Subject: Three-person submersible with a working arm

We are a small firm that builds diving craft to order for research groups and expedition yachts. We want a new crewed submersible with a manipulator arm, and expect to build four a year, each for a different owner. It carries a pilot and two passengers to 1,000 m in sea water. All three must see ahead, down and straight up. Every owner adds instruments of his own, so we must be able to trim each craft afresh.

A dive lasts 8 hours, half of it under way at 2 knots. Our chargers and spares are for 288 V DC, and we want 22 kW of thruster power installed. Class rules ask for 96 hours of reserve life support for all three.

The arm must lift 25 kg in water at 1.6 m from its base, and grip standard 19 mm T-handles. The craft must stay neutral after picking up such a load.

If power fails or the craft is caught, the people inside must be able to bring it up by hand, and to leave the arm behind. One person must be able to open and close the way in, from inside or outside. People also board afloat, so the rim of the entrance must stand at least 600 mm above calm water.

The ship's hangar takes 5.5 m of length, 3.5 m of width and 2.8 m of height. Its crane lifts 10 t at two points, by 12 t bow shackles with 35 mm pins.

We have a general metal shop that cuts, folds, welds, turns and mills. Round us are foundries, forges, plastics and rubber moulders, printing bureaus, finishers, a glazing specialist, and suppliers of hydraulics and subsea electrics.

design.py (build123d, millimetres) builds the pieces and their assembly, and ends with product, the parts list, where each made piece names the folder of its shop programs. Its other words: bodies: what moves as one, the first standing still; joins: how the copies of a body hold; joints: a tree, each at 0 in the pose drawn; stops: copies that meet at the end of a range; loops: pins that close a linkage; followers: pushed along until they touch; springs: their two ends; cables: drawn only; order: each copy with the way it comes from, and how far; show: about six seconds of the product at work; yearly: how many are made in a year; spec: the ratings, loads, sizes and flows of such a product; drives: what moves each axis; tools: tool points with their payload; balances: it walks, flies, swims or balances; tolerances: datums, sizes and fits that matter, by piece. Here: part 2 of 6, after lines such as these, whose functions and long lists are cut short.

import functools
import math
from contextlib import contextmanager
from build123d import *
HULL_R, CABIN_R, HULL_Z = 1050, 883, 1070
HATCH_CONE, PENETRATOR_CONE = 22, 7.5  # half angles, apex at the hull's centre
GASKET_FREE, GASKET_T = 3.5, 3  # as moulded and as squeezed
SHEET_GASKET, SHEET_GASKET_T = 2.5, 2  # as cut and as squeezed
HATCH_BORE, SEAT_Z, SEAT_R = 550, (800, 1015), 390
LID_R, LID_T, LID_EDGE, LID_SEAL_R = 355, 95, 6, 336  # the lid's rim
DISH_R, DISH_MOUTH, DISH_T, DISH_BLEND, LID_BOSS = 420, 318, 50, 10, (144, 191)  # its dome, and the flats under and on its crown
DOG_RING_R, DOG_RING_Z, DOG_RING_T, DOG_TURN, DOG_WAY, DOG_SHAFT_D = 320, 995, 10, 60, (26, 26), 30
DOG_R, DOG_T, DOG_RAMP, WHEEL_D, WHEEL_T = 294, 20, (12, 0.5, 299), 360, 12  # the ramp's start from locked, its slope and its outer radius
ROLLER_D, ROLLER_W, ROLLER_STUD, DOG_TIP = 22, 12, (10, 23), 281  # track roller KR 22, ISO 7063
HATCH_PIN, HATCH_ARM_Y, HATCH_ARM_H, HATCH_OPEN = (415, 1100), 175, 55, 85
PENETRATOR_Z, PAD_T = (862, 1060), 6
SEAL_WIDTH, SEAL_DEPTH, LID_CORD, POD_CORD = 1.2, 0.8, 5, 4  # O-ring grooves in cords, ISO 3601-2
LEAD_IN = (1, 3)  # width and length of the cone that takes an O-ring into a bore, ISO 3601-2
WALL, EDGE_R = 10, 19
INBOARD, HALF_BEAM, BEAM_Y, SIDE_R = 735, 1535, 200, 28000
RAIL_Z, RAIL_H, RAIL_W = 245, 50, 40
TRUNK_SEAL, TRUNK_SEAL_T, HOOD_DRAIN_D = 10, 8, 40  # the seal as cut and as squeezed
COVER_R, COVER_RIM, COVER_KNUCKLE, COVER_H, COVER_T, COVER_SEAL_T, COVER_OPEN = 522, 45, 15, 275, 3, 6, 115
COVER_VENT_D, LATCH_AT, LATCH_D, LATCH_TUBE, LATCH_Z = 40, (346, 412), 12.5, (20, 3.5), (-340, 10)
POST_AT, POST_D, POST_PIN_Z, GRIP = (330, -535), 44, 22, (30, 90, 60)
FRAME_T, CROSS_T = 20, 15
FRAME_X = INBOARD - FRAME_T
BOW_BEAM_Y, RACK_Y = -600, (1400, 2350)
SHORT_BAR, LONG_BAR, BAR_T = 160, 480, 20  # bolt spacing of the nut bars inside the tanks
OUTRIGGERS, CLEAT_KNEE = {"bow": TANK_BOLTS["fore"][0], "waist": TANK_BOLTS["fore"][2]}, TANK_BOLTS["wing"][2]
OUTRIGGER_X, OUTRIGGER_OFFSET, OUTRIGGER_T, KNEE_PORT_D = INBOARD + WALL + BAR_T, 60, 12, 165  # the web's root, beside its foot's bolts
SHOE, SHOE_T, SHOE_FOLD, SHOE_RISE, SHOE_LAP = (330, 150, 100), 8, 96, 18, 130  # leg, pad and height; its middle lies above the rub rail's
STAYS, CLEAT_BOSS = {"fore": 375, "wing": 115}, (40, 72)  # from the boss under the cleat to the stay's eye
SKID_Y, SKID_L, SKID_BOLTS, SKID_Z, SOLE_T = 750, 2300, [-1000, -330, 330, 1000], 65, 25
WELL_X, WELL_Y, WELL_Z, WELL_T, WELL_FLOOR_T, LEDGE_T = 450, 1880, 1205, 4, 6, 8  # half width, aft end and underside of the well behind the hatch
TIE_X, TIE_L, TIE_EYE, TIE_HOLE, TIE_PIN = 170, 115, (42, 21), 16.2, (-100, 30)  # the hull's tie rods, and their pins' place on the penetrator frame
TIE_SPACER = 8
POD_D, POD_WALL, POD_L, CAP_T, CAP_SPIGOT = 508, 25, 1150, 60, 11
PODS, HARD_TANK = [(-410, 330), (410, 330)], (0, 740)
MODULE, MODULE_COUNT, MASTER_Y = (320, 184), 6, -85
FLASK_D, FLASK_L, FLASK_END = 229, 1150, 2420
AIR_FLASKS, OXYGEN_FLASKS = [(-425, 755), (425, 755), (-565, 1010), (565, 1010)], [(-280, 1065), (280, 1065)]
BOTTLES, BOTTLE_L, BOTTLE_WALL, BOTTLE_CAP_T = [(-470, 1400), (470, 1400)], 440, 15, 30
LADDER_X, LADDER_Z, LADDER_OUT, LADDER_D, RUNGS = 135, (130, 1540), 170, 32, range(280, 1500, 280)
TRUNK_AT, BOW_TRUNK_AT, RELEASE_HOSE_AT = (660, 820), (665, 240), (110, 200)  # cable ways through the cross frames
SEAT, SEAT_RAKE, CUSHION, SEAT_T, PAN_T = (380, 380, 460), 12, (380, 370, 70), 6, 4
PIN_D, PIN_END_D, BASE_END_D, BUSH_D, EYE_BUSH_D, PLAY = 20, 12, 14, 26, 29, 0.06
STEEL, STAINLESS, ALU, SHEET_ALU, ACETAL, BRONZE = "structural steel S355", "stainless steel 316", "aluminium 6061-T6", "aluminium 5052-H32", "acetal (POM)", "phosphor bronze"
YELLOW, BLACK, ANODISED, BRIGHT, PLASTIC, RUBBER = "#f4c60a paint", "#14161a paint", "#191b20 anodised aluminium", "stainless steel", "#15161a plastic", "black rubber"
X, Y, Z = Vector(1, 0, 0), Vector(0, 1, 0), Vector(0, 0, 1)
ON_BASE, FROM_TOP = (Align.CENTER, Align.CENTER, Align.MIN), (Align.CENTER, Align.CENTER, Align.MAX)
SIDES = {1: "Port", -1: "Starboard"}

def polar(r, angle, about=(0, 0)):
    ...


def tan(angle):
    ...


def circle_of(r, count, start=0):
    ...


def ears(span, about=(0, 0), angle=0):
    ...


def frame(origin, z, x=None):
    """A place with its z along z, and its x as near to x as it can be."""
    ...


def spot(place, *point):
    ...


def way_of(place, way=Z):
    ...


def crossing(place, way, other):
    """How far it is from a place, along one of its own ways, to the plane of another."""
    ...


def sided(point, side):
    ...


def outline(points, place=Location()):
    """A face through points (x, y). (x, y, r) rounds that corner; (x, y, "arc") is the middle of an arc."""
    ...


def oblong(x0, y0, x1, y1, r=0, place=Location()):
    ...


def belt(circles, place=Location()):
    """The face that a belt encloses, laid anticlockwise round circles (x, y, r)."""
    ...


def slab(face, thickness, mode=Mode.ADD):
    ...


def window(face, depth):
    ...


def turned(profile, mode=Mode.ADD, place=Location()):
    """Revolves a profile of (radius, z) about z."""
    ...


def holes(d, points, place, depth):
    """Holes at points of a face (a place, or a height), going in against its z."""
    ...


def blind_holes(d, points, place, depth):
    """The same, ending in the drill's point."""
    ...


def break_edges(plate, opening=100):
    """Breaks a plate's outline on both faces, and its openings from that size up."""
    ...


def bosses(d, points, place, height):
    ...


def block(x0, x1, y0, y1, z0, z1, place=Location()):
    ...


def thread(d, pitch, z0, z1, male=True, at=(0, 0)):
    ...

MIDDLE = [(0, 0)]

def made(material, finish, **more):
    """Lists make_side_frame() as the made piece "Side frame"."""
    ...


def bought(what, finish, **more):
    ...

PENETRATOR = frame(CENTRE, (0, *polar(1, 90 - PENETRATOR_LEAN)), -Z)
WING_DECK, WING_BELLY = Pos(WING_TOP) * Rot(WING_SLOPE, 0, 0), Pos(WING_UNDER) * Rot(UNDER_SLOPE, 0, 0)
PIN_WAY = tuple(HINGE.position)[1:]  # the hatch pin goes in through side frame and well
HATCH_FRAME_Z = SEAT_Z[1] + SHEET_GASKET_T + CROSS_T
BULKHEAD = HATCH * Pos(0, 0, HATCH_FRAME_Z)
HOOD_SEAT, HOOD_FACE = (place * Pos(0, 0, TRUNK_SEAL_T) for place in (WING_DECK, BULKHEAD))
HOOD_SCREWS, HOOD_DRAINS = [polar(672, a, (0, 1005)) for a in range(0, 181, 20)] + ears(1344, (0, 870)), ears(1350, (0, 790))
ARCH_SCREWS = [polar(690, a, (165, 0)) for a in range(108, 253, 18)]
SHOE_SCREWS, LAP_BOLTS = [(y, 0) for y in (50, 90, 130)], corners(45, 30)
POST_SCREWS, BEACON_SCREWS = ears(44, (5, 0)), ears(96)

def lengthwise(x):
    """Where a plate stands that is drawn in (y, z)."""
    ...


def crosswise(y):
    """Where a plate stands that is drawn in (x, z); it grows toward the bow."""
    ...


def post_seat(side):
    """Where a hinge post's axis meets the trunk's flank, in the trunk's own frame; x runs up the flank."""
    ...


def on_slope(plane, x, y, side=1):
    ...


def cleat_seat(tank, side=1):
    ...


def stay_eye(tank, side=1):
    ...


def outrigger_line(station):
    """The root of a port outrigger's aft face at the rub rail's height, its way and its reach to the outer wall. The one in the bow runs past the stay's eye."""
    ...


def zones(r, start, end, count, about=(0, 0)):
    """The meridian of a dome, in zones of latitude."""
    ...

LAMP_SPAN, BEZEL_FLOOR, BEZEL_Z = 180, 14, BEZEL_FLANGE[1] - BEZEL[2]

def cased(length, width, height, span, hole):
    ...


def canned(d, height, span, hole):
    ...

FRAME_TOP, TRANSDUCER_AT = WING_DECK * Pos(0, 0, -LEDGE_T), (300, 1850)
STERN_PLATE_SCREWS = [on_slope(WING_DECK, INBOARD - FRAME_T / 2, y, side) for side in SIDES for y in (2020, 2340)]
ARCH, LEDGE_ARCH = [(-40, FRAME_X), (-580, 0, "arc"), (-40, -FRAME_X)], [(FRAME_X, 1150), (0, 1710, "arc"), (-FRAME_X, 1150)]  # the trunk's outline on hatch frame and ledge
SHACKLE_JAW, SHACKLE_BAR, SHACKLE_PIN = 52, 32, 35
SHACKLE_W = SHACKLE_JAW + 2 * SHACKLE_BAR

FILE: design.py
@bought("bow of a 12 t screw-pin shackle, EN 13889, galvanised", "zinc steel", grams=3600, threads=[thread(SHACKLE_PIN, 4, -SHACKLE_JAW / 2, -SHACKLE_W / 2, False)])
def make_shackle_bow():
    leg = (SHACKLE_JAW + SHACKLE_BAR) / 2
    with BuildPart() as bow:
        with BuildLine(Plane.XZ):
            FilletPolyline((25, leg), (60, leg), (150, leg + 32), (150, -leg - 32), (60, -leg), (25, -leg), radius=45)
        with BuildSketch(Plane((25, 0, leg), z_dir=X)):
            Circle(SHACKLE_BAR / 2 - 0.5)
        sweep()
        for z in (SHACKLE_JAW / 2, -SHACKLE_W / 2):
            bosses(76, MIDDLE, z, SHACKLE_BAR)
        holes(SHACKLE_PIN + 1, MIDDLE, SHACKLE_W / 2, SHACKLE_BAR)
        holes(SHACKLE_PIN, MIDDLE, 0, SHACKLE_W)
    return bow.part


@bought("pin of a 12 t screw-pin shackle, EN 13889, galvanised", "zinc steel", grams=1200, threads=[thread(SHACKLE_PIN, 4, -SHACKLE_JAW / 2, -SHACKLE_W / 2)])
def make_shackle_pin():
    with BuildPart() as pin:
        Cylinder(SHACKLE_PIN / 2, SHACKLE_W)
        bosses(50, MIDDLE, SHACKLE_W / 2, 22)
    return pin.part


SADDLE_BOLTS = [polar(928, -90 + a, (0, HULL_Z)) for a in (-39, -26, -13, 0, 13, 26, 39)]
FOOT_BOLTS = [(side * x, z) for side in SIDES for x, z in ((340, 70), (480, 70), (640, 70))]
VALVE_PACK_AT, VALVE_PACK_SPAN, SADDLE_T, BEAM_R = (-490, 150), 250, 20, 894
BOW_ANODES, STERN_ANODES, ANODE_SPAN = ears(960, (0, 115)), ears(960, (0, 1592)), 180
GROMMET_D, LINER_T = 70, 4
CABLE_WAYS = {BOW_BEAM_Y: [BOW_TRUNK_AT], RACK_Y[0]: [TRUNK_AT, RELEASE_HOSE_AT], RACK_Y[1]: [TRUNK_AT, (240, 1500), (660, 1240)]}


def cable_ways(y):
    return [(side * x, z) for side in SIDES for x, z in CABLE_WAYS[y]]


@made(STEEL, BLACK)
def make_bow_beam():
    half = [(195, 100), (320, 25), (FRAME_X, 25), (FRAME_X, 440), (635, 440)]
    with BuildPart() as beam:
        slab(outline([*half, (0, HULL_Z - BEAM_R, "arc"), *((-x, z) for x, z in half[::-1])]), FRAME_T)
        holes(12, SADDLE_BOLTS + FOOT_BOLTS, FRAME_T, FRAME_T)
        holes(8, ears(VALVE_PACK_SPAN, VALVE_PACK_AT), FRAME_T, FRAME_T)
        holes(8, [p for at in BOW_ANODES for p in ears(ANODE_SPAN, at)], FRAME_T, FRAME_T)
        holes(GROMMET_D, cable_ways(BOW_BEAM_Y), FRAME_T, FRAME_T)
        break_edges(beam, opening=60)
    return beam.part


def under_hull(outer, inner):
    arc = lambda r, way: [polar(r, -90 - way * 42, (0, HULL_Z)), (0, HULL_Z - r, "arc"), polar(r, -90 + way * 42, (0, HULL_Z))]
    return outline(arc(outer, 1) + arc(inner, -1))


@made(STEEL, BLACK)
def make_hull_saddle():
    """Bolted to the bow beam's face, it keeps the pad on the beam's edge."""
    with BuildPart() as saddle:
        slab(under_hull(955, 860), SADDLE_T)
        holes(14, SADDLE_BOLTS, SADDLE_T, SADDLE_T)
        break_edges(saddle)
    return saddle.part


@made("rubber EPDM", RUBBER)
def make_hull_pad():
    """Out of the water the hull bears on it with 32 kN."""
    with BuildPart() as pad:
        slab(under_hull(BEAM_R, 856), FRAME_T)
    return pad.part


@made(ACETAL, PLASTIC)
def make_beam_shoe():
    with BuildPart() as shoe:
        slab(outline([(215, 98), (325, 12, 20), (690, 12, 20), (690, 98, 8)]), CROSS_T)
        holes(14, FOOT_BOLTS[:3], CROSS_T, CROSS_T)
    return shoe.part


@made(ACETAL, PLASTIC)
def make_skid():
    """The side frame stands in its rebate, at 1 MPa; the bolts only keep it there."""
    half = [(SKID_L / 2 - 120, 0, 60), (SKID_L / 2, 50, 10), (SKID_L / 2, 100, 10)]
    with BuildPart() as skid:
        slab(outline([*half, *((-x, z, r) for x, z, r in half[::-1])]), 2 * FRAME_T)
        add(block(-SKID_L, SKID_L, SOLE_T, 200, FRAME_T, 2 * FRAME_T), mode=Mode.SUBTRACT)
        holes(16, [(y, SKID_Z) for y in SKID_BOLTS], FRAME_T, FRAME_T)
    return skid.part


PENETRATOR_BOLTS, PENETRATOR_SCREWS, PENETRATOR_PORTS, SEAT_BOLTS = circle_of(105, 6), circle_of(86, 4, 45), circle_of(48, 4), circle_of(375, 12, 15)
SPRING_LEG, SPRING_WIRE, SPRING_TURNS, SPRING_REACH = (41, 135), 18, 14.25, 48  # mean radius and half length of the hatch spring
# The hull is fast to the chassis at its hatch alone. At 1,000 m it shrinks toward the hatch, which lifts the penetrator by 7 to 10 mm:
# the two level tie rods there swing with it, and take only the 24 kN that keep the hull from turning about the hatch.
TIE_FACE = PENETRATOR * Pos(0, 0, PENETRATOR_Z[1] + PAD_T + FRAME_T)
TIE_AT, KEEL_COOLER_AT = spot(TIE_FACE, TIE_PIN[0], 0, TIE_PIN[1]), (-430, 96)


@made(STEEL, BLACK)
def make_penetrator_frame():
    with BuildPart() as plate:
        slab(belt([(0, 0, 135), (TIE_PIN[0], TIE_X, 45), (TIE_PIN[0], -TIE_X, 45)]), FRAME_T)
        holes(140, MIDDLE, FRAME_T, FRAME_T)
        holes(17, PENETRATOR_BOLTS, FRAME_T, FRAME_T)
        break_edges(plate)
    return plate.part


@made(STEEL, BLACK)
def make_tie_lug():
    with BuildPart() as lug:
        slab(outline([(-32, -TIE_PIN[1]), (32, -TIE_PIN[1]), (22, 0), (0, 22, "arc"), (-22, 0)]), CROSS_T)
        holes(TIE_HOLE, MIDDLE, CROSS_T, CROSS_T)
    return lug.part


@bought("adjustable tie rod with two spherical rod ends for M16 bolts that tilt 12 degrees, stainless, 60 kN", BRIGHT, grams=520)
def make_tie_rod():
    """Its length is set with the hull in place, which takes up the chassis's weld distortion."""
    with BuildPart() as rod:
        bosses(16, MIDDLE, frame((0, 0, 0), X), TIE_L)
        for eye in (Location(), frame((TIE_L, 0, 0), Y)):
            bosses(TIE_EYE[0], MIDDLE, eye * Pos(0, 0, -8.5), 17)
            bosses(24, MIDDLE, eye * Pos(0, 0, -TIE_EYE[1] / 2), TIE_EYE[1])
            holes(TIE_HOLE, MIDDLE, eye * Pos(0, 0, TIE_EYE[1] / 2), TIE_EYE[1])
    return rod.part


@made(STAINLESS, BRIGHT)
def make_tie_spacer():
    """One each side of the ball keeps the ribs off the rod, whose fore end can then rise or fall 17 mm."""
    return ring(24, TIE_HOLE, TIE_SPACER)


@made(STEEL, BLACK)
def make_penetrator_rib():
    """Two span the chassis with the tie rods between them, and bend at 95 MPa."""
    with BuildPart() as rib:
        slab(oblong(-FRAME_X, 45, FRAME_X, TIE_L + 32), FRAME_T)
        holes(TIE_HOLE, ears(2 * TIE_X, (0, TIE_L)), FRAME_T, FRAME_T)
        holes(6, ears(COOLER_SPAN, KEEL_COOLER_AT), FRAME_T, FRAME_T)
    return rib.part


@bought("keel cooler 2 kW, cupronickel coil in a guard, for 125 bar outside", BRIGHT, grams=4500)
def make_keel_cooler():
    return cased(300, 90, 50, COOLER_SPAN, 6.6)


@made(STEEL, YELLOW)
def make_hatch_frame():
    """It carries the hull, and is the fore wall of the well and the trunk."""
    low = crossing(BULKHEAD, X, Pos(0, 0, WELL_Z - 10))
    with BuildPart() as plate:
        slab(outline([(low, -FRAME_X), (low, FRAME_X), *ARCH]), CROSS_T)
        holes(2 * LID_R + 8, MIDDLE, CROSS_T, CROSS_T)
        holes(13, SEAT_BOLTS, CROSS_T, CROSS_T)
        holes(7, ARCH_SCREWS, CROSS_T, CROSS_T)
        break_edges(plate)
    return plate.part


@made("rubber EPDM", RUBBER)
def make_frame_gasket():
    return ring(2 * SEAT_R, 2 * LID_R + 8, SHEET_GASKET, 13, SEAT_BOLTS)


@made(STEEL, BLACK)
def make_spring_anchor():
    return ring(40, SPRING_WIRE + 2, CROSS_T)


FLOOD_VALVES, FLOOD_VALVE_SPAN, BILGE_PUMP_AT, BILGE_PUMP_SPAN = ears(680, (0, 1770)), 170, (0, 1810), 130
SCUPPERS, SCUPPER_BORE, SCUPPER_SPAN = [(0, 1550), (0, 1680)], 80, 130


@made(STEEL, BLACK)
def make_trunk_ledge():
    """It lies on the side frames and the well's walls."""
    fore = crossing(FRAME_TOP, Y, BULKHEAD)
    half = [(WELL_X, 1390), (WELL_X, fore), (FRAME_X + 12, fore), (FRAME_X + 12, 1100)]
    with BuildPart() as ledge:
        slab(outline([*half, *LEDGE_ARCH, *((-x, y) for x, y in half[::-1]), (0, 1635, "arc")]), LEDGE_T)
        holes(7, HOOD_SCREWS, LEDGE_T, LEDGE_T)
        holes(HOOD_DRAIN_D, HOOD_DRAINS, LEDGE_T, LEDGE_T)
    return ledge.part


@made("rubber EPDM", RUBBER)
def make_ledge_seal():
    fore = crossing(WING_DECK, Y, BULKHEAD)
    with BuildPart() as seal:
        slab(outline([(620, 1000), (620, fore), (FRAME_X, fore), *LEDGE_ARCH, (-FRAME_X, fore), (-620, fore), (-620, 1000), (0, 1645, "arc")]), TRUNK_SEAL)
        holes(10, HOOD_SCREWS, TRUNK_SEAL, TRUNK_SEAL)
        holes(HOOD_DRAIN_D, HOOD_DRAINS, TRUNK_SEAL, TRUNK_SEAL)
    return seal.part


@made("rubber EPDM", RUBBER)
def make_arch_seal():
    low = crossing(BULKHEAD, X, HOOD_SEAT)
    with BuildPart() as seal:
        slab(outline([(low, 620), (low, FRAME_X), *ARCH, (low, -FRAME_X), (low, -620), (-470, 0, "arc")]), TRUNK_SEAL)
        holes(10, ARCH_SCREWS, TRUNK_SEAL, TRUNK_SEAL)
    return seal.part


WELL_FLOOR = Pos(0, 0, WELL_Z + WELL_FLOOR_T)


@made(STEEL, BLACK)
def make_well_floor():
    with BuildPart() as plate:
        slab(oblong(-WELL_X - 10, crossing(Pos(0, 0, WELL_Z), Y, BULKHEAD), WELL_X + 10, WELL_Y + 10), WELL_FLOOR_T)
        holes(100, FLOOD_VALVES, WELL_FLOOR_T, WELL_FLOOR_T)
        holes(50, [BILGE_PUMP_AT], WELL_FLOOR_T, WELL_FLOOR_T)
        holes(SCUPPER_BORE, SCUPPERS, WELL_FLOOR_T, WELL_FLOOR_T)
        holes(6, [p for at in SCUPPERS for p in ears(SCUPPER_SPAN, at)], WELL_FLOOR_T, WELL_FLOOR_T)
        holes(6, [p for at in FLOOD_VALVES for p in ears(FLOOD_VALVE_SPAN, at)] + ears(BILGE_PUMP_SPAN, BILGE_PUMP_AT), WELL_FLOOR_T, WELL_FLOOR_T)
    return plate.part


@made(STEEL, BLACK)
def make_well_side():
    fore = [tuple(spot(place, 0, crossing(place, Y, BULKHEAD), 0))[1:] for place in (FRAME_TOP, WELL_FLOOR)]
    with BuildPart() as plate:
        slab(outline([*fore, (WELL_Y, WELL_FLOOR.position.Z), (WELL_Y, on_slope(FRAME_TOP, 0, WELL_Y).position.Z)]), WELL_T)
        holes(30, [PIN_WAY], WELL_T, WELL_T)
        break_edges(plate)
    return plate.part


@made(STEEL, BLACK)
def make_well_back():
    with BuildPart() as plate:
        slab(oblong(-WELL_X - WELL_T, WELL_FLOOR.position.Z, WELL_X + WELL_T, on_slope(FRAME_TOP, 0, WELL_Y).position.Z), WELL_T)
        break_edges(plate)
    return plate.part


@bought("flood valve DN 100 with flange gasket, air piloted, spring to close", BRIGHT, grams=3500)
def make_flood_valve():
    """Two open with the ballast vents, and fill the well and the trunk."""
    return canned(140, 110, FLOOD_VALVE_SPAN, 6.6)


@bought("non-return scupper DN 80 with flange gasket: its sprung flap opens outward under 20 mm of water", BRIGHT, grams=1300)
def make_scupper():
    """Without power or air, two drain the trunk to the sea's level in 70 s. That is below the hatch's sill; the bilge pump only dries the rest."""
    with BuildPart() as valve:
        add(canned(SCUPPER_BORE + 24, 90, SCUPPER_SPAN, 6.6))
        holes(SCUPPER_BORE, MIDDLE, 20, 20)
        holes(SCUPPER_BORE + 4, MIDDLE, 90, 67)  # the flap lies shut between the two bores
    return valve.part


@bought("oil-filled bilge pump 24 V 120 W, 130 l/min, switched by CAN, with flange gasket and a check valve in its foot", PLASTIC, grams=2600)
def make_bilge_pump():
    return canned(100, 150, BILGE_PUMP_SPAN, 6.6)


@made(STEEL, BLACK)
def make_hatch_lug():
    drop = HATCH_FRAME_Z - HATCH_PIN[1]
    with BuildPart() as lug:
        slab(outline([(-30, drop), (20, drop), (24, 0), (0, 24, "arc"), (-24, 0)]), FRAME_T)
        window(belt([(0, y, PIN_D / 2 + 0.1) for y in (0, 1)]), FRAME_T)  # the pin is set in this slot with the lid dogged
    return lug.part


VESSELS, TAB_ANGLE, TAB_R, POD_RAIL, RAIL_ANGLE = [*PODS, HARD_TANK], 60, (212, 282), (10, 50), 25
COLLAR_SCREWS = ears(28, (0, -148))
BALLAST_VALVES_AT, RELEASE_SPAN, PUMP_SPAN, MANIFOLD_SPAN = (0, 380), 100, 230, 170
STERN_LAMPS, POWER_UNIT_AT, BALLAST_PUMP_AT, MANIFOLD_AT = [(0, 1130, 0), (0, 1400, 0), (-645, 610, 90), (645, 610, 90)], (0, 1340), (0, 1110), (0, 360)


def rack_plate(y, top):
    half = [(650, 35), (690, 115), (FRAME_X, 115), (FRAME_X, top)]
    slab(outline([*half, *((-x, z) for x, z in half[::-1])]), CROSS_T)
    holes(POD_D + 2 * LINER_T, VESSELS, CROSS_T, CROSS_T)
    holes(FLASK_D + 2 * LINER_T, AIR_FLASKS + OXYGEN_FLASKS, CROSS_T, CROSS_T)
    holes(GROMMET_D, cable_ways(y), CROSS_T, CROSS_T)


@made(STEEL, BLACK)
def make_fore_rack_frame():
    with BuildPart() as plate:
        rack_plate(RACK_Y[0], WELL_Z)
        holes(8, ears(MANIFOLD_SPAN, MANIFOLD_AT), CROSS_T, CROSS_T)
        break_edges(plate)
    return plate.part


@made(STEEL, BLACK)
def make_aft_rack_frame():
    with BuildPart() as plate:
        rack_plate(RACK_Y[1], 1620)
        holes(FLASK_D + 2 * LINER_T, BOTTLES, CROSS_T, CROSS_T)
        holes(8, [p for at in STERN_ANODES for p in ears(ANODE_SPAN, at)], CROSS_T, CROSS_T)
        holes(12, [p for at in VESSELS for p in ears(2 * TAB_R[1], at, TAB_ANGLE)], CROSS_T, CROSS_T)
        holes(10, [p for side in SIDES for z in LADDER_Z for p in ears(76, (side * LADDER_X, z), 90)], CROSS_T, CROSS_T)
        holes(8, [(x + u, z + v) for x, z in AIR_FLASKS + OXYGEN_FLASKS + BOTTLES for u, v in COLLAR_SCREWS], CROSS_T, CROSS_T)
        holes(8, ears(MANIFOLD_SPAN, BALLAST_VALVES_AT) + ears(PUMP_SPAN, POWER_UNIT_AT) + ears(PUMP_SPAN, BALLAST_PUMP_AT), CROSS_T, CROSS_T)
        holes(6, [p for x, z, angle in STERN_LAMPS for p in ears(LAMP_SPAN, (x, z), angle)], CROSS_T, CROSS_T)
        break_edges(plate)
    return plate.part


RAIL_L = RACK_Y[1] - CROSS_T - RACK_Y[0]


@made(STEEL, BLACK)
def make_pod_rail():
    """A pod, slung from eye bolts in its caps, slides in on two of these."""
    with BuildPart() as rail:
        slab(oblong(POD_D / 2 + LINER_T, -POD_RAIL[0] / 2, POD_D / 2 + LINER_T + POD_RAIL[1], POD_RAIL[0] / 2), RAIL_L)
    return rail.part


@bought(f"clip-on UHMW polyethylene wear strip for {POD_RAIL[0]} mm bar", PLASTIC, material="HDPE")
def make_wear_strip():
    r, half = POD_D / 2, POD_RAIL[0] / 2
    with BuildPart() as strip:
        slab(outline([(r + 3, 10), (r, 40), (r, RAIL_L - 40), (r + 3, RAIL_L - 10), (r + 20, RAIL_L - 10), (r + 20, 10)], crosswise(half + 3)), 2 * half + 6)
        add(block(r + LINER_T, r + 20, -half, half, 0, RAIL_L), mode=Mode.SUBTRACT)
    return strip.part


@made(SHEET_ALU, YELLOW)
def make_stern_plate():
    with BuildPart() as plate:
        slab(oblong(1 - INBOARD, 1780, INBOARD - 1, 2240, 12), 8)
        for screw in STERN_PLATE_SCREWS:
            holes(9, MIDDLE, FRAME_TOP.inverse() * screw, 8)
        holes(6, ears(96, TRANSDUCER_AT), 8, 8)
        holes(20, [TRANSDUCER_AT], 8, 8)
    return plate.part


def grommet(r, wall, length):
    with BuildPart() as bush:
        turned([(r - wall, -length), (r + 0.3, -length), (r + 0.3, 0), (r + wall, 0), (r + wall, wall), (r - wall, wall)])
    return bush.part


@bought("rubber grommet for a 70 mm hole", RUBBER, material="rubber EPDM")
def make_grommet():
    return grommet(GROMMET_D / 2, 3, FRAME_T)


@bought("rubber grommet for a 10 mm hole", RUBBER, material="rubber EPDM")
def make_tray_grommet():
    return grommet(5, 2, PAN_T)


@bought("EPDM edge strip 15 x 3, 1610 long", RUBBER, material="rubber EPDM")
def make_pod_liner():
    return ring(POD_D + 2 * LINER_T, POD_D + 2, CROSS_T)


@bought("EPDM edge strip 15 x 4.5, 730 long", RUBBER, material="rubber EPDM")
def make_flask_liner():
    return ring(FLASK_D + 2 * LINER_T, FLASK_D - 1, CROSS_T)


@bought("bolt-on zinc hull anode 1.8 kg", "zinc", grams=1800)
def make_anode():
    return cased(150, 50, 32, ANODE_SPAN, 9)


HOSE_DROP, LEAD_RISE = 6, 8


def transit(ways):
    with BuildPart() as plug:
        turned([(0, -FRAME_T - WALL), (15.4, -FRAME_T - WALL), (15.4, 0), (20, 0), (20, 4), (0, 4)])
        for d, x in ways:
            holes(d, [(x, 0)], 4, FRAME_T + WALL + 4)
    return plug.part


@bought("expanding rubber transit for a 30 mm hole, one way", RUBBER, material="rubber EPDM")
def make_single_transit():
    return transit([(10, -HOSE_DROP)])


@bought("expanding rubber transit for a 30 mm hole, two ways", RUBBER, material="rubber EPDM")
def make_twin_transit():
    return transit([(10, -HOSE_DROP), (8, LEAD_RISE)])


@bought("expanding rubber plug for a 30 mm hole", RUBBER, material="rubber EPDM")
def make_well_plug():
    return transit([])


def nut_bar(spacing, end=24):
    with BuildPart() as bar:
        slab(oblong(-35, -end, 35, spacing + end, end - 2), BAR_T)
        holes(16, [(0, 0), (0, spacing)], BAR_T, BAR_T)
    return bar.part


@made(STAINLESS, BRIGHT)
def make_short_nut_bar():
    return nut_bar(SHORT_BAR)


@made(STAINLESS, BRIGHT)
def make_long_nut_bar():
    return nut_bar(LONG_BAR)


@made(STAINLESS, BRIGHT)
def make_outrigger_foot():
    """A wide nut bar, with room for a web beside its bolts."""
    with BuildPart() as bar:
        slab(oblong(-OUTRIGGER_OFFSET - OUTRIGGER_T / 2 - 0.3, -20, 35, SHORT_BAR + 20, 6), BAR_T)
        holes(16, [(0, 0), (0, SHORT_BAR)], BAR_T, BAR_T)
    return bar.part

def outrigger(station):
    """Two inside each fore tank hold its outer wall to the side frame, so that both walls carry the lift in their own plane."""
    (root, way, reach), z = outrigger_line(station), OUTRIGGERS[station][1] - RAIL_Z
    end, low, eye = round(reach - SHOE[0] + SHOE_LAP), SHOE_RISE - SHOE[2] / 2, stay_eye("fore") - root
    with BuildPart() as web:
        slab(outline([(0, z - 15), (end, low, 8), (end, round(eye.Z + 30) if station == "bow" else low + SHOE[2], 8), (0, z + SHORT_BAR + 15)]), OUTRIGGER_T)
        holes(12, LAP_BOLTS, Pos(reach - SHOE[0] + SHOE_LAP / 2, SHOE_RISE, OUTRIGGER_T), OUTRIGGER_T)
        if station == "bow":
            holes(TIE_HOLE, [(eye.dot(way), eye.Z)], OUTRIGGER_T, OUTRIGGER_T)
    return web.part


@made(STAINLESS, BRIGHT)
def make_bow_outrigger():
    return outrigger("bow")


@made(STAINLESS, BRIGHT)
def make_waist_outrigger():
    return outrigger("waist")


SHOE_LINE = [(-SHOE[0], 0), (0, 0), polar(SHOE[1], SHOE_FOLD)]


@made(STAINLESS, BRIGHT)
def make_outrigger_shoe():
    """The tank's wall is bedded between it and the rub rail. It has a row of holes for each side of the craft."""
    with BuildPart() as shoe:
        folded(SHOE_LINE, SHOE[2], SHOE_T)
        holes(14, LAP_BOLTS, frame((SHOE_LAP / 2 - SHOE[0], SHOE_T, 0), Y), SHOE_T)
        holes(12, [(y, side * SHOE_RISE) for y, _ in SHOE_SCREWS for side in SIDES], Rot(0, 0, SHOE_FOLD) * frame((0, SHOE_T, 0), Y), SHOE_T)
    return shoe.part


@made(STAINLESS, BRIGHT)
def make_cleat_knee():
    x, _, z = stay_eye("wing") - Vector(OUTRIGGER_X, 0, CLEAT_KNEE[1])
    with BuildPart() as web:
        slab(outline([(0, 25), (x + 22, z - 25, 20), (x + 22, z + 20, 20), (0, SHORT_BAR - 25)]), OUTRIGGER_T)
        holes(TIE_HOLE, [(x, z)], OUTRIGGER_T, OUTRIGGER_T)
    return web.part


@made(STAINLESS, BRIGHT)
def make_knee_foot():
    return nut_bar(SHORT_BAR, 19)


def stay_bolt(tank, side=1):
    """The stay's ball; z points through the web."""
    return frame(stay_eye(tank, side), sided(Z.cross(outrigger_line("bow")[1]) if tank == "fore" else -Y, side))


def stay_place(tank, side=1):
    return frame(stay_eye(tank, side), way_of(cleat_seat(tank, side)), way_of(stay_bolt(tank, side)))


def stay(tank):
    """It ties a cleat to the chassis. Its length is set in place."""
    length, ball = STAYS[tank], stay_place(tank).inverse() * stay_bolt(tank)
    with BuildPart() as rod:
        turned([(0, 0), (6.5, 0), (6.5, 55), (11, 60), (11, length), (8, length), (8, length + 18), (0, length + 18)])
        bosses(TIE_EYE[0], MIDDLE, lengthwise(-7.5), 15)
        bosses(24, MIDDLE, ball * Pos(0, 0, -TIE_EYE[1] / 2), TIE_EYE[1])
        holes(TIE_HOLE, MIDDLE, ball * Pos(0, 0, TIE_EYE[1] / 2), TIE_EYE[1])
    return rod.part


STAY = "adjustable tie rod with an M16 stud and a spherical rod end, stainless, 40 kN, "


@bought(STAY + f"{STAYS['fore']} long", BRIGHT, grams=900, threads=[thread(16, 2, STAYS["fore"], STAYS["fore"] + 18)])
def make_fore_cleat_stay():
    return stay("fore")


@bought(STAY + f"{STAYS['wing']} long", BRIGHT, grams=400, threads=[thread(16, 2, STAYS["wing"], STAYS["wing"] + 18)])
def make_aft_cleat_stay():
    return stay("wing")


LADDER_BEND, LADDER_WALL, LADDER_FOOT_T, RUNG_D = 80, 3, 8, 20


@made(STAINLESS, BRIGHT)
def make_ladder_rail():
    with BuildPart() as rail:
        with BuildLine():
            FilletPolyline((0, LADDER_Z[0]), (LADDER_OUT, LADDER_Z[0]), (LADDER_OUT, LADDER_Z[1]), (0, LADDER_Z[1]), radius=LADDER_BEND)
        with BuildSketch(Plane((0, LADDER_Z[0]), z_dir=X)):
            Circle(LADDER_D / 2)
            Circle(LADDER_D / 2 - LADDER_WALL, mode=Mode.SUBTRACT)
        sweep()
    return rail.part


@made(STAINLESS, BRIGHT)
def make_ladder_rung():
    with BuildPart() as rung:
        Cylinder(RUNG_D / 2, 2 * LADDER_X - LADDER_D)
    return rung.part


@made(STAINLESS, BRIGHT)
def make_ladder_foot():
    with BuildPart() as plate:
        slab(oblong(-24, -54, 24, 54, 10), LADDER_FOOT_T)
        holes(11, ears(76, angle=90) + MIDDLE, LADDER_FOOT_T, LADDER_FOOT_T)
    return plate.part


# ---------------------------------------------------------------- hatch and penetrator
def seat_radius(z, cone, inset=GASKET_T):
    return z * tan(cone) - inset / math.cos(math.radians(cone))


def gasket_profile(cone):
    low, high = (round(r * math.cos(math.radians(cone))) + end for r, end in ((CABIN_R, 1), (HULL_R, -2)))
    return [(seat_radius(z, cone, inset), z) for z, inset in ((low, GASKET_FREE), (low, 0), (high, 0), (high, GASKET_FREE))]


@made("rubber CR", RUBBER)
def make_hatch_gasket():
    with BuildPart() as gasket:
        turned(gasket_profile(HATCH_CONE))
    return gasket.part


@made("rubber CR", RUBBER)
def make_penetrator_gasket():
    with BuildPart() as gasket:
        turned(gasket_profile(PENETRATOR_CONE))
    return gasket.part


RETAINER_R, RETAINER_RIM, RETAINER_T, SEGMENTS = 303, 358, 20, 4
RETAINER_SCREWS, DOG_RING_SCREWS = circle_of(RETAINER_R, 24, 7.5), circle_of(309, 6, 30)
BACKING_R, BACKING_SQUEEZE = (332, 356), 0.2
LID_SCREWS = [(x, side * HATCH_ARM_Y) for side in SIDES for x in (256, 288)]
SEAT_SHOULDER = (SEAT_R - seat_radius(0, HATCH_CONE)) / tan(HATCH_CONE)


@made(ALU, ANODISED)
def make_hatch_seat():
    (low, top), bore = SEAT_Z, HATCH_BORE / 2
    with BuildPart() as seat:
        turned([(bore, low), (seat_radius(low, HATCH_CONE), low), (SEAT_R, SEAT_SHOULDER), (SEAT_R, top), (DOG_RING_R, top),
                (DOG_RING_R, DOG_RING_Z), (bore + DOG_WAY[0], DOG_RING_Z), (bore + DOG_WAY[0], DOG_RING_Z - DOG_WAY[1]), (bore, DOG_RING_Z - DOG_WAY[1])])
        face_groove(LID_SEAL_R, top, LID_CORD)
        holes(12, SEAT_BOLTS, top, 32)
        holes(6, DOG_RING_SCREWS, DOG_RING_Z, 18)
        holes(10, RETAINER_SCREWS, frame((0, 0, low), -Z), 28)
    return seat.part


def groove(r0, r1, z0, z1):
    turned([(r0, z0), (r1, z0), (r1, z1), (r0, z1)], Mode.SUBTRACT)


def seal_groove(r, z, cord, inside=False):
    """For an O-ring in a shaft, or in a bore, of radius r: 20% squeeze, filled to 82%."""
    way = 1 if inside else -1
    groove(r - way, r + way * SEAL_DEPTH * cord, z - SEAL_WIDTH * cord / 2, z + SEAL_WIDTH * cord / 2)


def face_groove(r, z, cord):
    groove(r - SEAL_WIDTH * cord / 2, r + SEAL_WIDTH * cord / 2, z - SEAL_DEPTH * cord, z + SEAL_DEPTH * cord)


def ring(outer, inner, thickness, d=0, points=()):
    with BuildPart() as plate:
        bosses(outer, MIDDLE, 0, thickness)
        holes(inner, MIDDLE, thickness, thickness)
        if points:
            holes(d, points, thickness, thickness)
    return plate.part


def plain_pin(d, length):
    with BuildPart() as pin:
        Cylinder(d / 2, length)
        chamfer(pin.edges().filter_by(GeomType.CIRCLE), 1)
    return pin.part


@made(ALU, ANODISED)
def make_hatch_retainer():
    """One of four segments of the ring that draws the seat into its cone. It stays 6 mm off the acrylic, and bends at 30 MPa; each screw pulls 9 kN."""
    inner, half = HATCH_BORE / 2, 180 / SEGMENTS - 0.2
    with BuildPart() as segment:
        slab(outline([polar(RETAINER_RIM, -half), (RETAINER_RIM, 0, "arc"), polar(RETAINER_RIM, half), polar(inner, half), (inner, 0, "arc"), polar(inner, -half)]), RETAINER_T)
        holes(11, [(x, y) for x, y in RETAINER_SCREWS if x > abs(y)], RETAINER_T, RETAINER_T)
    return segment.part


def backing_profile():
    acrylic = [(r, math.sqrt(CABIN_R ** 2 - r ** 2)) for r in BACKING_R]
    return [*((r, z - (z - SEAT_Z[0]) / (1 - BACKING_SQUEEZE)) for r, z in acrylic), *acrylic[::-1]]


@made("rubber CR", RUBBER)
def make_retainer_cushion():
    """Of 70 Shore A. Squeezed 20% it pushes with 80 kN, where the cone's gasket needs 60, and it follows the seat as the sea presses that in."""
    with BuildPart() as cushion:
        turned(backing_profile())
    return cushion.part


@made(BRONZE, "bronze")
def make_dog_ring():
    """From its three notches the dogs' rollers climb its ramps, and draw the lid down until the seal, of 50 Shore A, is squeezed 13% by 1.5 kN; the sea makes it 20%.
    Ramps and rollers ask 8 N m, hub and seals 11: 110 N at the handwheel's rim. Locked, the rollers stand on the flat."""
    start, slope, reach = DOG_RAMP
    with BuildPart() as plate:
        add(ring(2 * DOG_RING_R - 1, HATCH_BORE, DOG_RING_T, 6.6, DOG_RING_SCREWS))
        holes(300, circle_of(DOG_R + 8 - 150, 3, DOG_TURN), DOG_RING_T, DOG_RING_T)
        for angle in SPOKES:
            window(outline([(0, 0), *zones(reach, -5, DOG_TURN - start, 1)], Rot(0, 0, angle + start) * Rot(slope, 0, 0) * Pos(0, 0, -5)), 5)
    return plate.part


def double_flat(play=0):
    """The section that drives a handwheel: 24 round, 18 across flats."""
    r, flat = 12 + play, 9 + play
    x = math.sqrt(r * r - flat * flat)
    return outline([(x, -flat), (r, 0, "arc"), (x, flat), (-x, flat), (-r, 0, "arc"), (-x, -flat)])


SPOKES, STOP_R, STOP_D, STOP_ANGLE, DETENT_ANGLE = (0, 120, 240), 44, 10, 90, 270


def handwheel(reach, root, tip, thickness):
    add(ring(WHEEL_D, WHEEL_D - 44, thickness))
    for angle in SPOKES:
        slab(outline([(0, -root), (reach, -tip), (reach, tip), (0, root)], Rot(0, 0, angle)), thickness)
    bosses(124, MIDDLE, 0, thickness)
    window(double_flat(0.15), thickness)


DOG_TIPS = [frame((*polar(DOG_TIP, angle), DOG_T / 2), (*polar(1, angle), 0), Z) for angle in SPOKES]
TRACK_ROLLER = "stud-type needle track roller KR 22, stainless, sealed, 4 kN"


@made(STAINLESS, BRIGHT)
def make_dog_wheel():
    with BuildPart() as wheel:
        handwheel(DOG_TIP, 56, 16, DOG_T)
        for tip in DOG_TIPS:
            holes(ROLLER_STUD[0], MIDDLE, tip, ROLLER_STUD[1] + 5)
    return wheel.part


@bought(TRACK_ROLLER, BRIGHT, grams=25, threads=[thread(ROLLER_STUD[0], 1, 0, -ROLLER_STUD[1])])
def make_roller_stud():
    r, length = ROLLER_STUD[0] / 2, ROLLER_STUD[1]
    with BuildPart() as stud:
        turned([(0, -length), (r, -length), (r, 0), (8.5, 0), (8.5, 2), (r, 2), (r, ROLLER_W - 1), (8.5, ROLLER_W - 1), (8.5, ROLLER_W + 1), (0, ROLLER_W + 1)])
    return stud.part


@bought(TRACK_ROLLER, BRIGHT, grams=20)
def make_dog_roller():
    with BuildPart() as roller:
        add(ring(ROLLER_D, ROLLER_STUD[0] + PLAY, ROLLER_W))
        for face in (Pos(0, 0, ROLLER_W), frame((0, 0, 0), -Z)):
            holes(17.2, MIDDLE, face, 1.55)
    return roller.part


@made(STAINLESS, BRIGHT)
def make_hatch_handwheel():
    """A pin in the lid ends its turn at locked and at free, and a detent drops into it at both."""
    with BuildPart() as wheel:
        handwheel(WHEEL_D / 2 - 14, 22, 10, WHEEL_T)
        with BuildSketch():
            SlotArc(Edge.make_circle(STOP_R, start_angle=STOP_ANGLE - DOG_TURN, end_angle=STOP_ANGLE), STOP_D + 0.4)
        extrude(amount=WHEEL_T, mode=Mode.SUBTRACT)
        holes(6, [polar(STOP_R, DETENT_ANGLE - turn) for turn in (0, DOG_TURN)], WHEEL_T, WHEEL_T)
    return wheel.part


DOG_PLAY, HUB_T, SHAFT_SEALS = 0.05, 8, (160, 176)  # the hub is faced to this play on the hatch it serves
DOG_Z, WHEEL_Z = DOG_RING_Z - (DOG_T + ROLLER_D) / 2 - DOG_PLAY, SEAT_Z[1] + LID_BOSS[1] + HUB_T
DOG_SHOULDERS = (DOG_Z + 0.5, WHEEL_Z + WHEEL_T - 0.5)


@made(STAINLESS, BRIGHT, threads=[thread(16, 2, z + 4 * way, z + 24 * way) for z, way in zip(DOG_SHOULDERS, (-1, 1))])
def make_dog_shaft():
    (under, over), r, collar = DOG_SHOULDERS, DOG_SHAFT_D / 2 - DOG_PLAY, SEAT_Z[1] + LID_BOSS[0] - 0.2
    with BuildPart() as shaft:
        turned([(0, under - 24), (7, under - 24), (8, under - 23), (8, under - 4), (6.5, under - 4), (6.5, under), (12, under), (12, DOG_Z + DOG_T), (22, DOG_Z + DOG_T),
                (22, collar), (r, collar), (r, WHEEL_Z - 1), (r - 1, WHEEL_Z), (12, WHEEL_Z), (12, over), (6.5, over), (6.5, over + 4), (8, over + 4), (8, over + 23), (7, over + 24), (0, over + 24)])
        for z in SHAFT_SEALS:
            seal_groove(DOG_SHAFT_D / 2, SEAT_Z[1] + z, 2.5)
        for z0, z1 in ((under, DOG_Z + DOG_T), (WHEEL_Z, over)):
            for y0, y1 in ((9, 13), (-13, -9)):
                add(block(-13, 13, y0, y1, z0, z1), mode=Mode.SUBTRACT)
    return shaft.part


@made(BRONZE, "bronze")
def make_handwheel_hub():
    return ring(48, DOG_SHAFT_D + 0.2, HUB_T - DOG_PLAY)


DISH_Z, EQUALISER_AT, EQUALISER_SEAT = -math.sqrt(DISH_R ** 2 - DISH_MOUTH ** 2), Pos(-215, 0, 132), 36


def dish(radius, low, high):
    """An arc of the lid's dome between two heights."""
    return zones(radius, *(math.degrees(math.asin((z - DISH_Z) / radius)) for z in (low, high)), 1, (0, DISH_Z))


def lead_in(r, z, way):
    """The cone at the mouth of a bore that runs from z along way."""
    return [(r + LEAD_IN[0], z), (r, z + way * LEAD_IN[1])]


@made(ALU, ANODISED)
def make_hatch_lid():
    """At 1,000 m it is stressed to 145 MPa at the shaft's bore, which closes by 0.07 of the shaft's 0.1 of play."""
    with BuildPart() as lid:
        turned([*dish(DISH_R, LID_BOSS[0], 0), (LID_R, 0), (LID_R, LID_T - LID_EDGE), (LID_R - LID_EDGE, LID_T), *dish(DISH_R + DISH_T, LID_T, LID_BOSS[1]),
                (DOG_SHAFT_D / 2, LID_BOSS[1]), *lead_in(DOG_SHAFT_D / 2, LID_BOSS[0], 1)[::-1]])
        fillet(lid.edges().filter_by(GeomType.CIRCLE).filter_by_position(Axis.Z, LID_T - 1, LID_T + 1).sort_by(SortBy.RADIUS)[0], DISH_BLEND)
        holes(12, LID_SCREWS, LID_T, 32)
        blind_holes(STOP_D, [polar(STOP_R, STOP_ANGLE)], Pos(0, 0, LID_BOSS[1]), 22)
        holes(16, [polar(STOP_R, DETENT_ANGLE)], LID_BOSS[1], 22)
        for d, above, depth in ((EQUALISER_SEAT, 40, 0), (20, 0, 26), (14, 0, 70)):
            holes(d, MIDDLE, EQUALISER_AT * Pos(0, 0, above), above + depth)
    return lid.part


@bought("cabin equalising valve M20x1.5, 1000 m: the sea shuts it, a push from inside or a pull from outside opens it, and it lifts at 20 mbar", BRIGHT, grams=260, threads=[thread(20, 1.5, 0, -20)])
def make_equalising_valve():
    with BuildPart() as valve:
        turned([(0, -85), (6, -85), (6, -20), (10, -20), (10, 0), (16, 0), (16, 20), (5, 20), (5, 42), (14, 42), (14, 50), (0, 50)])
        slab(outline(circle_of(15.6, 6), Pos(0, 0, 20)), 12)
    return valve.part


DETENT, DETENT_R, DETENT_TRAVEL = "spring plunger M16 with round nose, stainless, 100 N", 4, 2
DETENT_Z = HUB_T - math.sqrt(DETENT_R ** 2 - 3 ** 2)  # the nose's centre, as it lies in the handwheel's hole


@bought(DETENT, BRIGHT, grams=25, threads=[thread(16, 2, 0, -18)])
def make_detent_body():
    with BuildPart() as body:
        bosses(16, MIDDLE, -18, 24)
        holes(2 * DETENT_R + PLAY, MIDDLE, 6, 16 - DETENT_Z + DETENT_TRAVEL)
    return body.part


@bought(DETENT, BRIGHT, grams=5)
def make_detent_nose():
    with BuildPart() as nose:
        turned([(0, -10), (DETENT_R, -10), (DETENT_R, 0), (*polar(DETENT_R, 45), "arc"), (0, DETENT_R)])
    return nose.part


@made(ALU, ANODISED)
def make_hatch_arm():
    """Its square heel meets the hatch frame when the lid stands open."""
    heel, seat = polar(HATCH_PIN[1] - HATCH_FRAME_Z, HATCH_OPEN - 90), SEAT_Z[1] + LID_T - HATCH_PIN[1]
    with BuildPart() as arm:
        slab(outline([(-170, seat), (-75, seat, 8), (-22, -24, 15), (20, -24, 15), heel, polar(16, HATCH_OPEN, heel), (-20, seat + HATCH_ARM_H, 15), (-170, seat + HATCH_ARM_H)]), FRAME_T)
        holes(BUSH_D, MIDDLE, FRAME_T, FRAME_T)
        holes(SPRING_WIRE + 0.5, [(-SPRING_REACH, SPRING_LEG[0])], FRAME_T, FRAME_T)
        holes(13, [(x - HATCH_PIN[0], 0) for x, _ in LID_SCREWS[:2]], frame((0, seat + HATCH_ARM_H, FRAME_T / 2), Y), HATCH_ARM_H)
    return arm.part


@made(STAINLESS, BRIGHT)
def make_hatch_pin():
    return tapped_pin(PIN_D, 2 * HATCH_ARM_Y + 3 * FRAME_T + 4, spigot=0)


@bought("stainless torsion spring, wire 18, 14 turns, 4.6 N m a degree", BRIGHT, material="stainless spring steel 301")
def make_hatch_spring():
    """Hooked at the arm's end, straight at the frame's, and free where the lid stands upright, 32 degrees open: either way it leaves the hand 80 N of the lid's weight. Wide open, it is bent at 560 MPa."""
    r, half = SPRING_LEG
    coil = Edge.make_helix(2 * half / SPRING_TURNS, 2 * half, r).moved(frame((0, -half, 0), Y, Z))
    knee = coil @ 0 - (coil % 0) * (SPRING_REACH / (coil % 0).X)
    hook = FilletPolyline((knee.X, -HATCH_ARM_Y - FRAME_T / 2, r), knee, coil @ 0, radius=22)
    path = Wire([*hook.edges(), *(coil.trim(k / 32, (k + 1) / 32) for k in range(32)), Edge.make_line(coil @ 1, coil @ 1 + (coil % 1) * (HATCH_PIN[1] - HATCH_FRAME_Z - 2))])
    with BuildPart() as spring:
        sweep(outline(circle_of(SPRING_WIRE / 2, 12), frame(path @ 0, path % 0)), path)  # the round wire
    return spring.part


@made(ACETAL, PLASTIC)
def make_spring_arbor():
    return ring(2 * SPRING_LEG[0] - SPRING_WIRE - 5, PIN_D + 0.5, HATCH_ARM_Y - FRAME_T / 2 - 0.5)


@made(ALU, ANODISED)
def make_penetrator_plate():
    low, top = PENETRATOR_Z
    with BuildPart() as plate:
        turned([(0, low), (seat_radius(low, PENETRATOR_CONE), low), (seat_radius(top - 20, PENETRATOR_CONE), top - 20), (seat_radius(top - 20, PENETRATOR_CONE), top), (0, top)])
        holes(16, PENETRATOR_BOLTS, top, 36)
        holes(10, PENETRATOR_SCREWS, frame((0, 0, low), -Z), 28)
        holes(14, PENETRATOR_PORTS, top, top - low)
        for face in (Pos(0, 0, top), frame((0, 0, low), -Z)):
            holes(20, PENETRATOR_PORTS, face, 26)
    return plate.part


@made("rubber CR", RUBBER)
def make_penetrator_pad():
    return ring(266, 140, PAD_T, 18, PENETRATOR_BOLTS)


@made(ALU, BLACK)
def make_penetrator_retainer():
    return ring(330, 130, CROSS_T, 11, PENETRATOR_SCREWS)


@bought("wet-mate bulkhead connector M20x1.5 with keyed plug, 600 V 100 A, 1000 m", RUBBER, grams=160, threads=[thread(20, 1.5, 0, -20)])
def make_connector():
    with BuildPart() as connector:
        turned([(0, -20), (10, -20), (10, 0), (12, 0), (12, 16), (14, 16), (14, 42), (8, 55), (0, 55)])
        slab(outline(circle_of(15.6, 6)), 10)
    return connector.part


@bought("quarter-turn hull stop valve M20x1.5 for 8 mm tube, stainless, 400 bar", BRIGHT, grams=240, threads=[thread(20, 1.5, 0, -20)])
def make_stop_valve():
    with BuildPart() as valve:
        turned([(0, -20), (10, -20), (10, 0), (8, 0), (8, 55), (0, 55)])
        slab(outline(circle_of(15.6, 6, 30)), 38)
        bosses(8, MIDDLE, frame((0, 0, 28), X), 24)
        add(block(24, 28, -6, 6, 22, 70))
    return valve.part


@bought("relief valve M20x1.5 with bonded seal, opens outward at 1.5 bar, tight against 125 bar outside", BRIGHT, grams=170, threads=[thread(20, 1.5, 0, -20)])
def make_relief_valve():
    with BuildPart() as valve:
        turned([(0, -20), (10, -20), (10, 0), (13, 0), (13, 32), (0, 32)])
        slab(outline(circle_of(15.6, 6)), 10)
    return valve.part


@bought("hexagon plug M20x1.5 with bonded seal, stainless", BRIGHT, grams=100, threads=[thread(20, 1.5, 0, -20)])
def make_port_plug():
    with BuildPart() as plug:
        bosses(20, MIDDLE, -20, 20)
        slab(outline(circle_of(15.6, 6)), 10)
    return plug.part


@bought("bulkhead depth transducer M20x1.5 with bonded seal, 0 to 125 bar, 24 V 0.5 W, CAN", BRIGHT, grams=150, threads=[thread(20, 1.5, 0, -20)])
def make_depth_transducer():
    """Its diaphragm faces the sea, and its lead leaves inside the battery pod."""
    with BuildPart() as transducer:
        turned([(0, -20), (10, -20), (10, 0), (12, 0), (12, 25), (8, 25), (8, 22), (0, 22)])
        slab(outline(circle_of(15.6, 6)), 10)
    return transducer.part


@made("rubber EPDM", RUBBER)
def make_cover_seal():
    return ring(2 * COVER_R - 16, 2 * (COVER_R - COVER_RIM), COVER_SEAL_T)


LEAF_T, LEAF_HEEL, POST_FOOT_T = 15, 24, 8


def post_foot(side):
    return Pos(-side * POST_AT[0], -POST_AT[1]) * post_seat(side)


def hinge_post(side):
    """Its slanted foot lies on the trunk's flank."""
    seat, r = post_foot(side), (POST_D - PLAY) / 2
    with BuildPart() as post:
        turned([(0, seat.position.Z - 38), (r, seat.position.Z - 38), (r, POST_PIN_Z + 14), (r - 2, POST_PIN_Z + 16), (0, POST_PIN_Z + 16)])
        add(block(-100, 100, -30, 30, -60, 0, seat), mode=Mode.SUBTRACT)
        add(block(-LEAF_T / 2 - 0.5, LEAF_T / 2 + 0.5, -30, 30, POST_PIN_Z - LEAF_HEEL, POST_PIN_Z + 20), mode=Mode.SUBTRACT)
        holes(10, MIDDLE, frame((r, 0, POST_PIN_Z), X), POST_D)
        holes(7, POST_SCREWS, seat * Pos(0, 0, 50), 51)
        holes(13, POST_SCREWS, seat * Pos(0, 0, 50), 50 - POST_FOOT_T)
    return post.part


@made(ALU, ANODISED)
def make_port_hinge_post():
    return hinge_post(1)


@made(ALU, ANODISED)
def make_starboard_hinge_post():
    return hinge_post(-1)


@made(SHEET_ALU, "aluminium")
def make_cover_leaf():
    """Its heel stops the cover 23 degrees past its centre."""
    low, heel = COVER_SEAL_T + COVER_T - POST_PIN_Z, polar(LEAF_HEEL, 270 - COVER_OPEN)
    with BuildPart() as leaf:
        slab(outline([heel, (-21, -3), (-9, low), (182, low), (182, low + 8), (140, -low, 20), (20, -low), polar(14, 180 - COVER_OPEN, heel)]), LEAF_T)
        holes(10.2, MIDDLE, LEAF_T, LEAF_T)
    return leaf.part


BUTTON_R, BUTTON_T, LATCH_GAP = 15, 12, 2.4
BUTTON_GRUB = frame((-BUTTON_R, 0, BUTTON_T / 2), -X)


@made(BRONZE, "bronze")
def make_latch_tube():
    return ring(LATCH_TUBE[0], LATCH_TUBE[0] - 2 * LATCH_TUBE[1], LATCH_Z[1] - LATCH_Z[0])


@made(STAINLESS, BRIGHT)
def make_latch_spindle():
    with BuildPart() as spindle:
        Cylinder(LATCH_D / 2, LATCH_Z[1] - LATCH_Z[0] + LATCH_GAP + 2 * BUTTON_T, align=FROM_TOP)
    return spindle.part


@made(STAINLESS, BRIGHT)
def make_latch_button():
    """One laps the cover's rim against the lift of the water; its twin turns it from inside the trunk."""
    with BuildPart() as button:
        slab(belt([(0, 0, BUTTON_R), (30, 0, 8)]), BUTTON_T)
        holes(LATCH_D + 0.1, MIDDLE, BUTTON_T, BUTTON_T)
        holes(6, MIDDLE, BUTTON_GRUB, BUTTON_R)
    return button.part


# ---------------------------------------------------------------- battery pods, hard tank, gas and junction bottles
POD_SCREWS, POD_SEAL_R, POD_SPIGOT_R, BOTTLE_SCREWS = circle_of(245, 6, 30), 234, POD_D / 2 - POD_WALL - 0.5, circle_of(107, 4, 45)
POD_PORTS, POD_EDGE = ears(420, angle=TAB_ANGLE - 90), 2  # at the top and the floor of the bore, where the cap bends least
HONED = 0.4  # taken out of a raw tube's bore
POD_BORE, BOTTLE_BORE, BOTTLE_SPIGOT = POD_D - 2 * POD_WALL + HONED, FLASK_D - 2 * BOTTLE_WALL + HONED, 14
BOTTLE_PORTS = dict(battery=(-63, 10), main=(-21, 10), canted=(21, 10), cabin=(63, 10), pump=(-42, 50), lamps=(0, 50), valves=(42, 50))


def flanged_tube(d, bore, length, screw, points):
    with BuildPart() as tube:
        add(ring(d, bore, length))
        for face in (Pos(0, 0, length), frame((0, 0, 0), -Z)):
            holes(screw, points, face, 3.5 * screw)
    return tube.part


@made(ALU, ANODISED)
def make_pod_tube():
    return flanged_tube(POD_D, POD_BORE, POD_L, 8, POD_SCREWS)


@made(ALU, ANODISED)
def make_pod_cap():
    spigot = POD_SPIGOT_R
    with BuildPart() as cap:
        turned([(0, -CAP_SPIGOT), (spigot - 1, -CAP_SPIGOT), (spigot, 1 - CAP_SPIGOT), (spigot, 0), (POD_D / 2, 0), (POD_D / 2, CAP_T - POD_EDGE), (POD_D / 2 - POD_EDGE, CAP_T), (0, CAP_T)])
        face_groove(POD_SEAL_R, 0, POD_CORD)
        holes(9, POD_SCREWS, CAP_T, CAP_T)
        holes(12, ears(2 * TAB_R[0]), CAP_T, 30)
        holes(14, POD_PORTS, CAP_T, CAP_T + CAP_SPIGOT)
        holes(20, POD_PORTS, CAP_T, 26)
    return cap.part


@made(STAINLESS, BRIGHT)
def make_pod_tab():
    with BuildPart() as tab:
        slab(belt([(TAB_R[0], 0, 20), (TAB_R[1], 0, 20)]), 8)
        holes(13, [(r, 0) for r in TAB_R], 8, 8)
    return tab.part


def module_outline(play=0):
    half = MODULE[0] / 2 + play
    return oblong(-half, -half, half, half, 60 + play)


@bought("LiFePO4 battery module 48 V 100 Ah with BMS protection, thermistor and fuse", "#2b4f8a plastic", grams=42000)
def make_battery_module():
    with BuildPart() as module:
        slab(module_outline(), MODULE[1])
    return module.part


@bought("battery master 288 V 150 A: two-pole isolator, CAN, leak input, on an adhesive pad", PLASTIC, grams=1100)
def make_battery_master():
    with BuildPart() as master:
        slab(oblong(-70, -50, 70, 50, 8), 50)
    return master.part


@bought("leak probe, two gold contacts 3.3 V, on an adhesive pad", PLASTIC, grams=10)
def make_leak_probe():
    with BuildPart() as probe:
        slab(oblong(-15, -10, 15, 10, 3), 8)
        bosses(8, MIDDLE, 0, 50)
    return probe.part


@made(ALU, "aluminium")
def make_module_ring():
    with BuildPart() as plate:
        bosses(POD_D - 2 * POD_WALL - 1, MIDDLE, 0, 8)
        window(module_outline(0.15), 8)
        holes(36, circle_of(192, 4), 8, 8)
    return plate.part


@made("foam", "#3c424a foam")
def make_module_pad():
    """Squeezed 25% at each end of the stack; the slot takes the leads."""
    with BuildPart() as pad:
        slab(module_outline(-30), 16)
        window(oblong(-25, -MODULE[0] / 2, 25, 25), 16)
    return pad.part


def flask():
    r = FLASK_D / 2
    with BuildPart() as bottle:
        turned([(0, 0), (r - 20, 0), (r, 20), (r, FLASK_L - 100), (r - 26, FLASK_L - 36, "arc"), (25, FLASK_L), (16, FLASK_L), (16, FLASK_L + 70), (0, FLASK_L + 70)])
    return bottle.part


@bought("carbon-wrapped air cylinder 229 x 1150, 32 l, 300 bar, with valve", "#4d5359 paint", grams=27000)
def make_air_flask():
    return flask()


@bought("carbon-wrapped oxygen cylinder 229 x 1150, 34 l, 200 bar, with valve, reducer to 7 bar and excess-flow valve", "#e6e8e6 paint", grams=23000)
def make_oxygen_flask():
    return flask()


SLIT, FLASK_SLIT, PINCH = 4, 12, frame((22, 150, FRAME_T / 2), X)


@made(ALU, ANODISED)
def make_flask_collar():
    """It grips through a rubber liner; liner and slit take up 2 mm of the cylinder's diameter either way."""
    with BuildPart() as collar:
        bosses(FLASK_D + 40, MIDDLE, 0, FRAME_T)
        slab(oblong(-22, 0, 22, 162, 4), FRAME_T)
        slab(oblong(-28, -162, 28, 0, 8), FRAME_T)
        holes(FLASK_D + 2 * LINER_T, MIDDLE, FRAME_T, FRAME_T)
        window(oblong(-FLASK_SLIT / 2, 0, FLASK_SLIT / 2, 170), FRAME_T)
        holes(9, COLLAR_SCREWS, FRAME_T, FRAME_T)
        holes(8, MIDDLE, PINCH, 44)
        holes(9, MIDDLE, PINCH, 22)
    return collar.part


BOTTLE_MOUTHS = [lead_in(BOTTLE_BORE / 2, 0, 1), lead_in(BOTTLE_BORE / 2, BOTTLE_L, -1)]


@made(ALU, ANODISED)
def make_bottle_tube():
    with BuildPart() as tube:
        add(flanged_tube(FLASK_D, BOTTLE_BORE, BOTTLE_L, 6, BOTTLE_SCREWS))
        for wide, narrow in BOTTLE_MOUTHS:
            turned([wide, narrow, (0, narrow[1]), (0, wide[1])], Mode.SUBTRACT)
    return tube.part


def bottle_end():
    r = BOTTLE_BORE / 2
    with BuildPart() as cap:
        turned([(0, -BOTTLE_SPIGOT), (r - 1, -BOTTLE_SPIGOT), (r - 0.05, 1 - BOTTLE_SPIGOT), (r - 0.05, 0), (FLASK_D / 2, 0), (FLASK_D / 2, BOTTLE_CAP_T - 1), (FLASK_D / 2 - 1, BOTTLE_CAP_T), (0, BOTTLE_CAP_T)])
        seal_groove(r, -BOTTLE_SPIGOT / 2, POD_CORD)
        holes(6.6, BOTTLE_SCREWS, BOTTLE_CAP_T, BOTTLE_CAP_T)
    return cap.part


TRAY_SCREWS, TRAY_Y, TRAY_W = ears(100, (0, -20)), -45, 160
DRIVES_AT, DRIVE_SPAN = ears(72, angle=90), 144


@made(ALU, ANODISED)
def make_bottle_cap():
    """Two thruster drives lie on it in heat paste: their 220 W pass straight to the sea, and warm them by 15 K."""
    with BuildPart() as cap:
        add(bottle_end())
        holes(4, [p for at in DRIVES_AT for p in ears(DRIVE_SPAN, at)], 14 - BOTTLE_SPIGOT, 14)
    return cap.part


@made(ALU, ANODISED)
def make_bottle_head():
    with BuildPart() as head:
        add(bottle_end())
        holes(20, BOTTLE_PORTS.values(), BOTTLE_CAP_T, BOTTLE_CAP_T + BOTTLE_SPIGOT)
        holes(6, TRAY_SCREWS, 18 - BOTTLE_SPIGOT, 18)
    return head.part


FOLD_R = 1.5  # in thicknesses


def folded(line, width, t=PAN_T):
    """Sheet folded along a line of (x, y) that is its right-hand face, centred on z."""
    ways = [(Vector(b) - Vector(a)).normalized() for a, b in zip(line, line[1:])]
    near, far = [], []
    for k, point in enumerate(line):
        before, after = ways[max(k - 1, 0)], ways[min(k, len(ways) - 1)]
        across = Vector(point) + Z.cross(before + after) * (t / (1 + before.dot(after)))
        left, bend = before.cross(after).Z > 0, 0 < k < len(ways)
        near.append((*point, t * (FOLD_R + left)) if bend else point)
        far.append((across.X, across.Y, t * (FOLD_R + 1 - left)) if bend else (across.X, across.Y))
    slab(outline(near + far[::-1], Pos(0, 0, -width / 2)), width)


TRAY_LINE = [(0, 40), (0, 0), (340, 0)]
ON_TRAY = frame((0, PAN_T, 0), Y, X)
CONVERTER_AT, CONTACTOR_AT, FUSE_AT, BOARD_AT = (172, -40), (178, 40), (75, 58), (66, -22)
MONITOR_AT, PRECHARGE_AT, BRANCHES_AT, SMALL_SPAN = (292, -52), (292, 0), (292, 52), 74
FAN_AT, FAN_SPAN, FAN_LEAD_AT, PROBE_AT = (172, -1), 92, (236, 0), (292, 0)
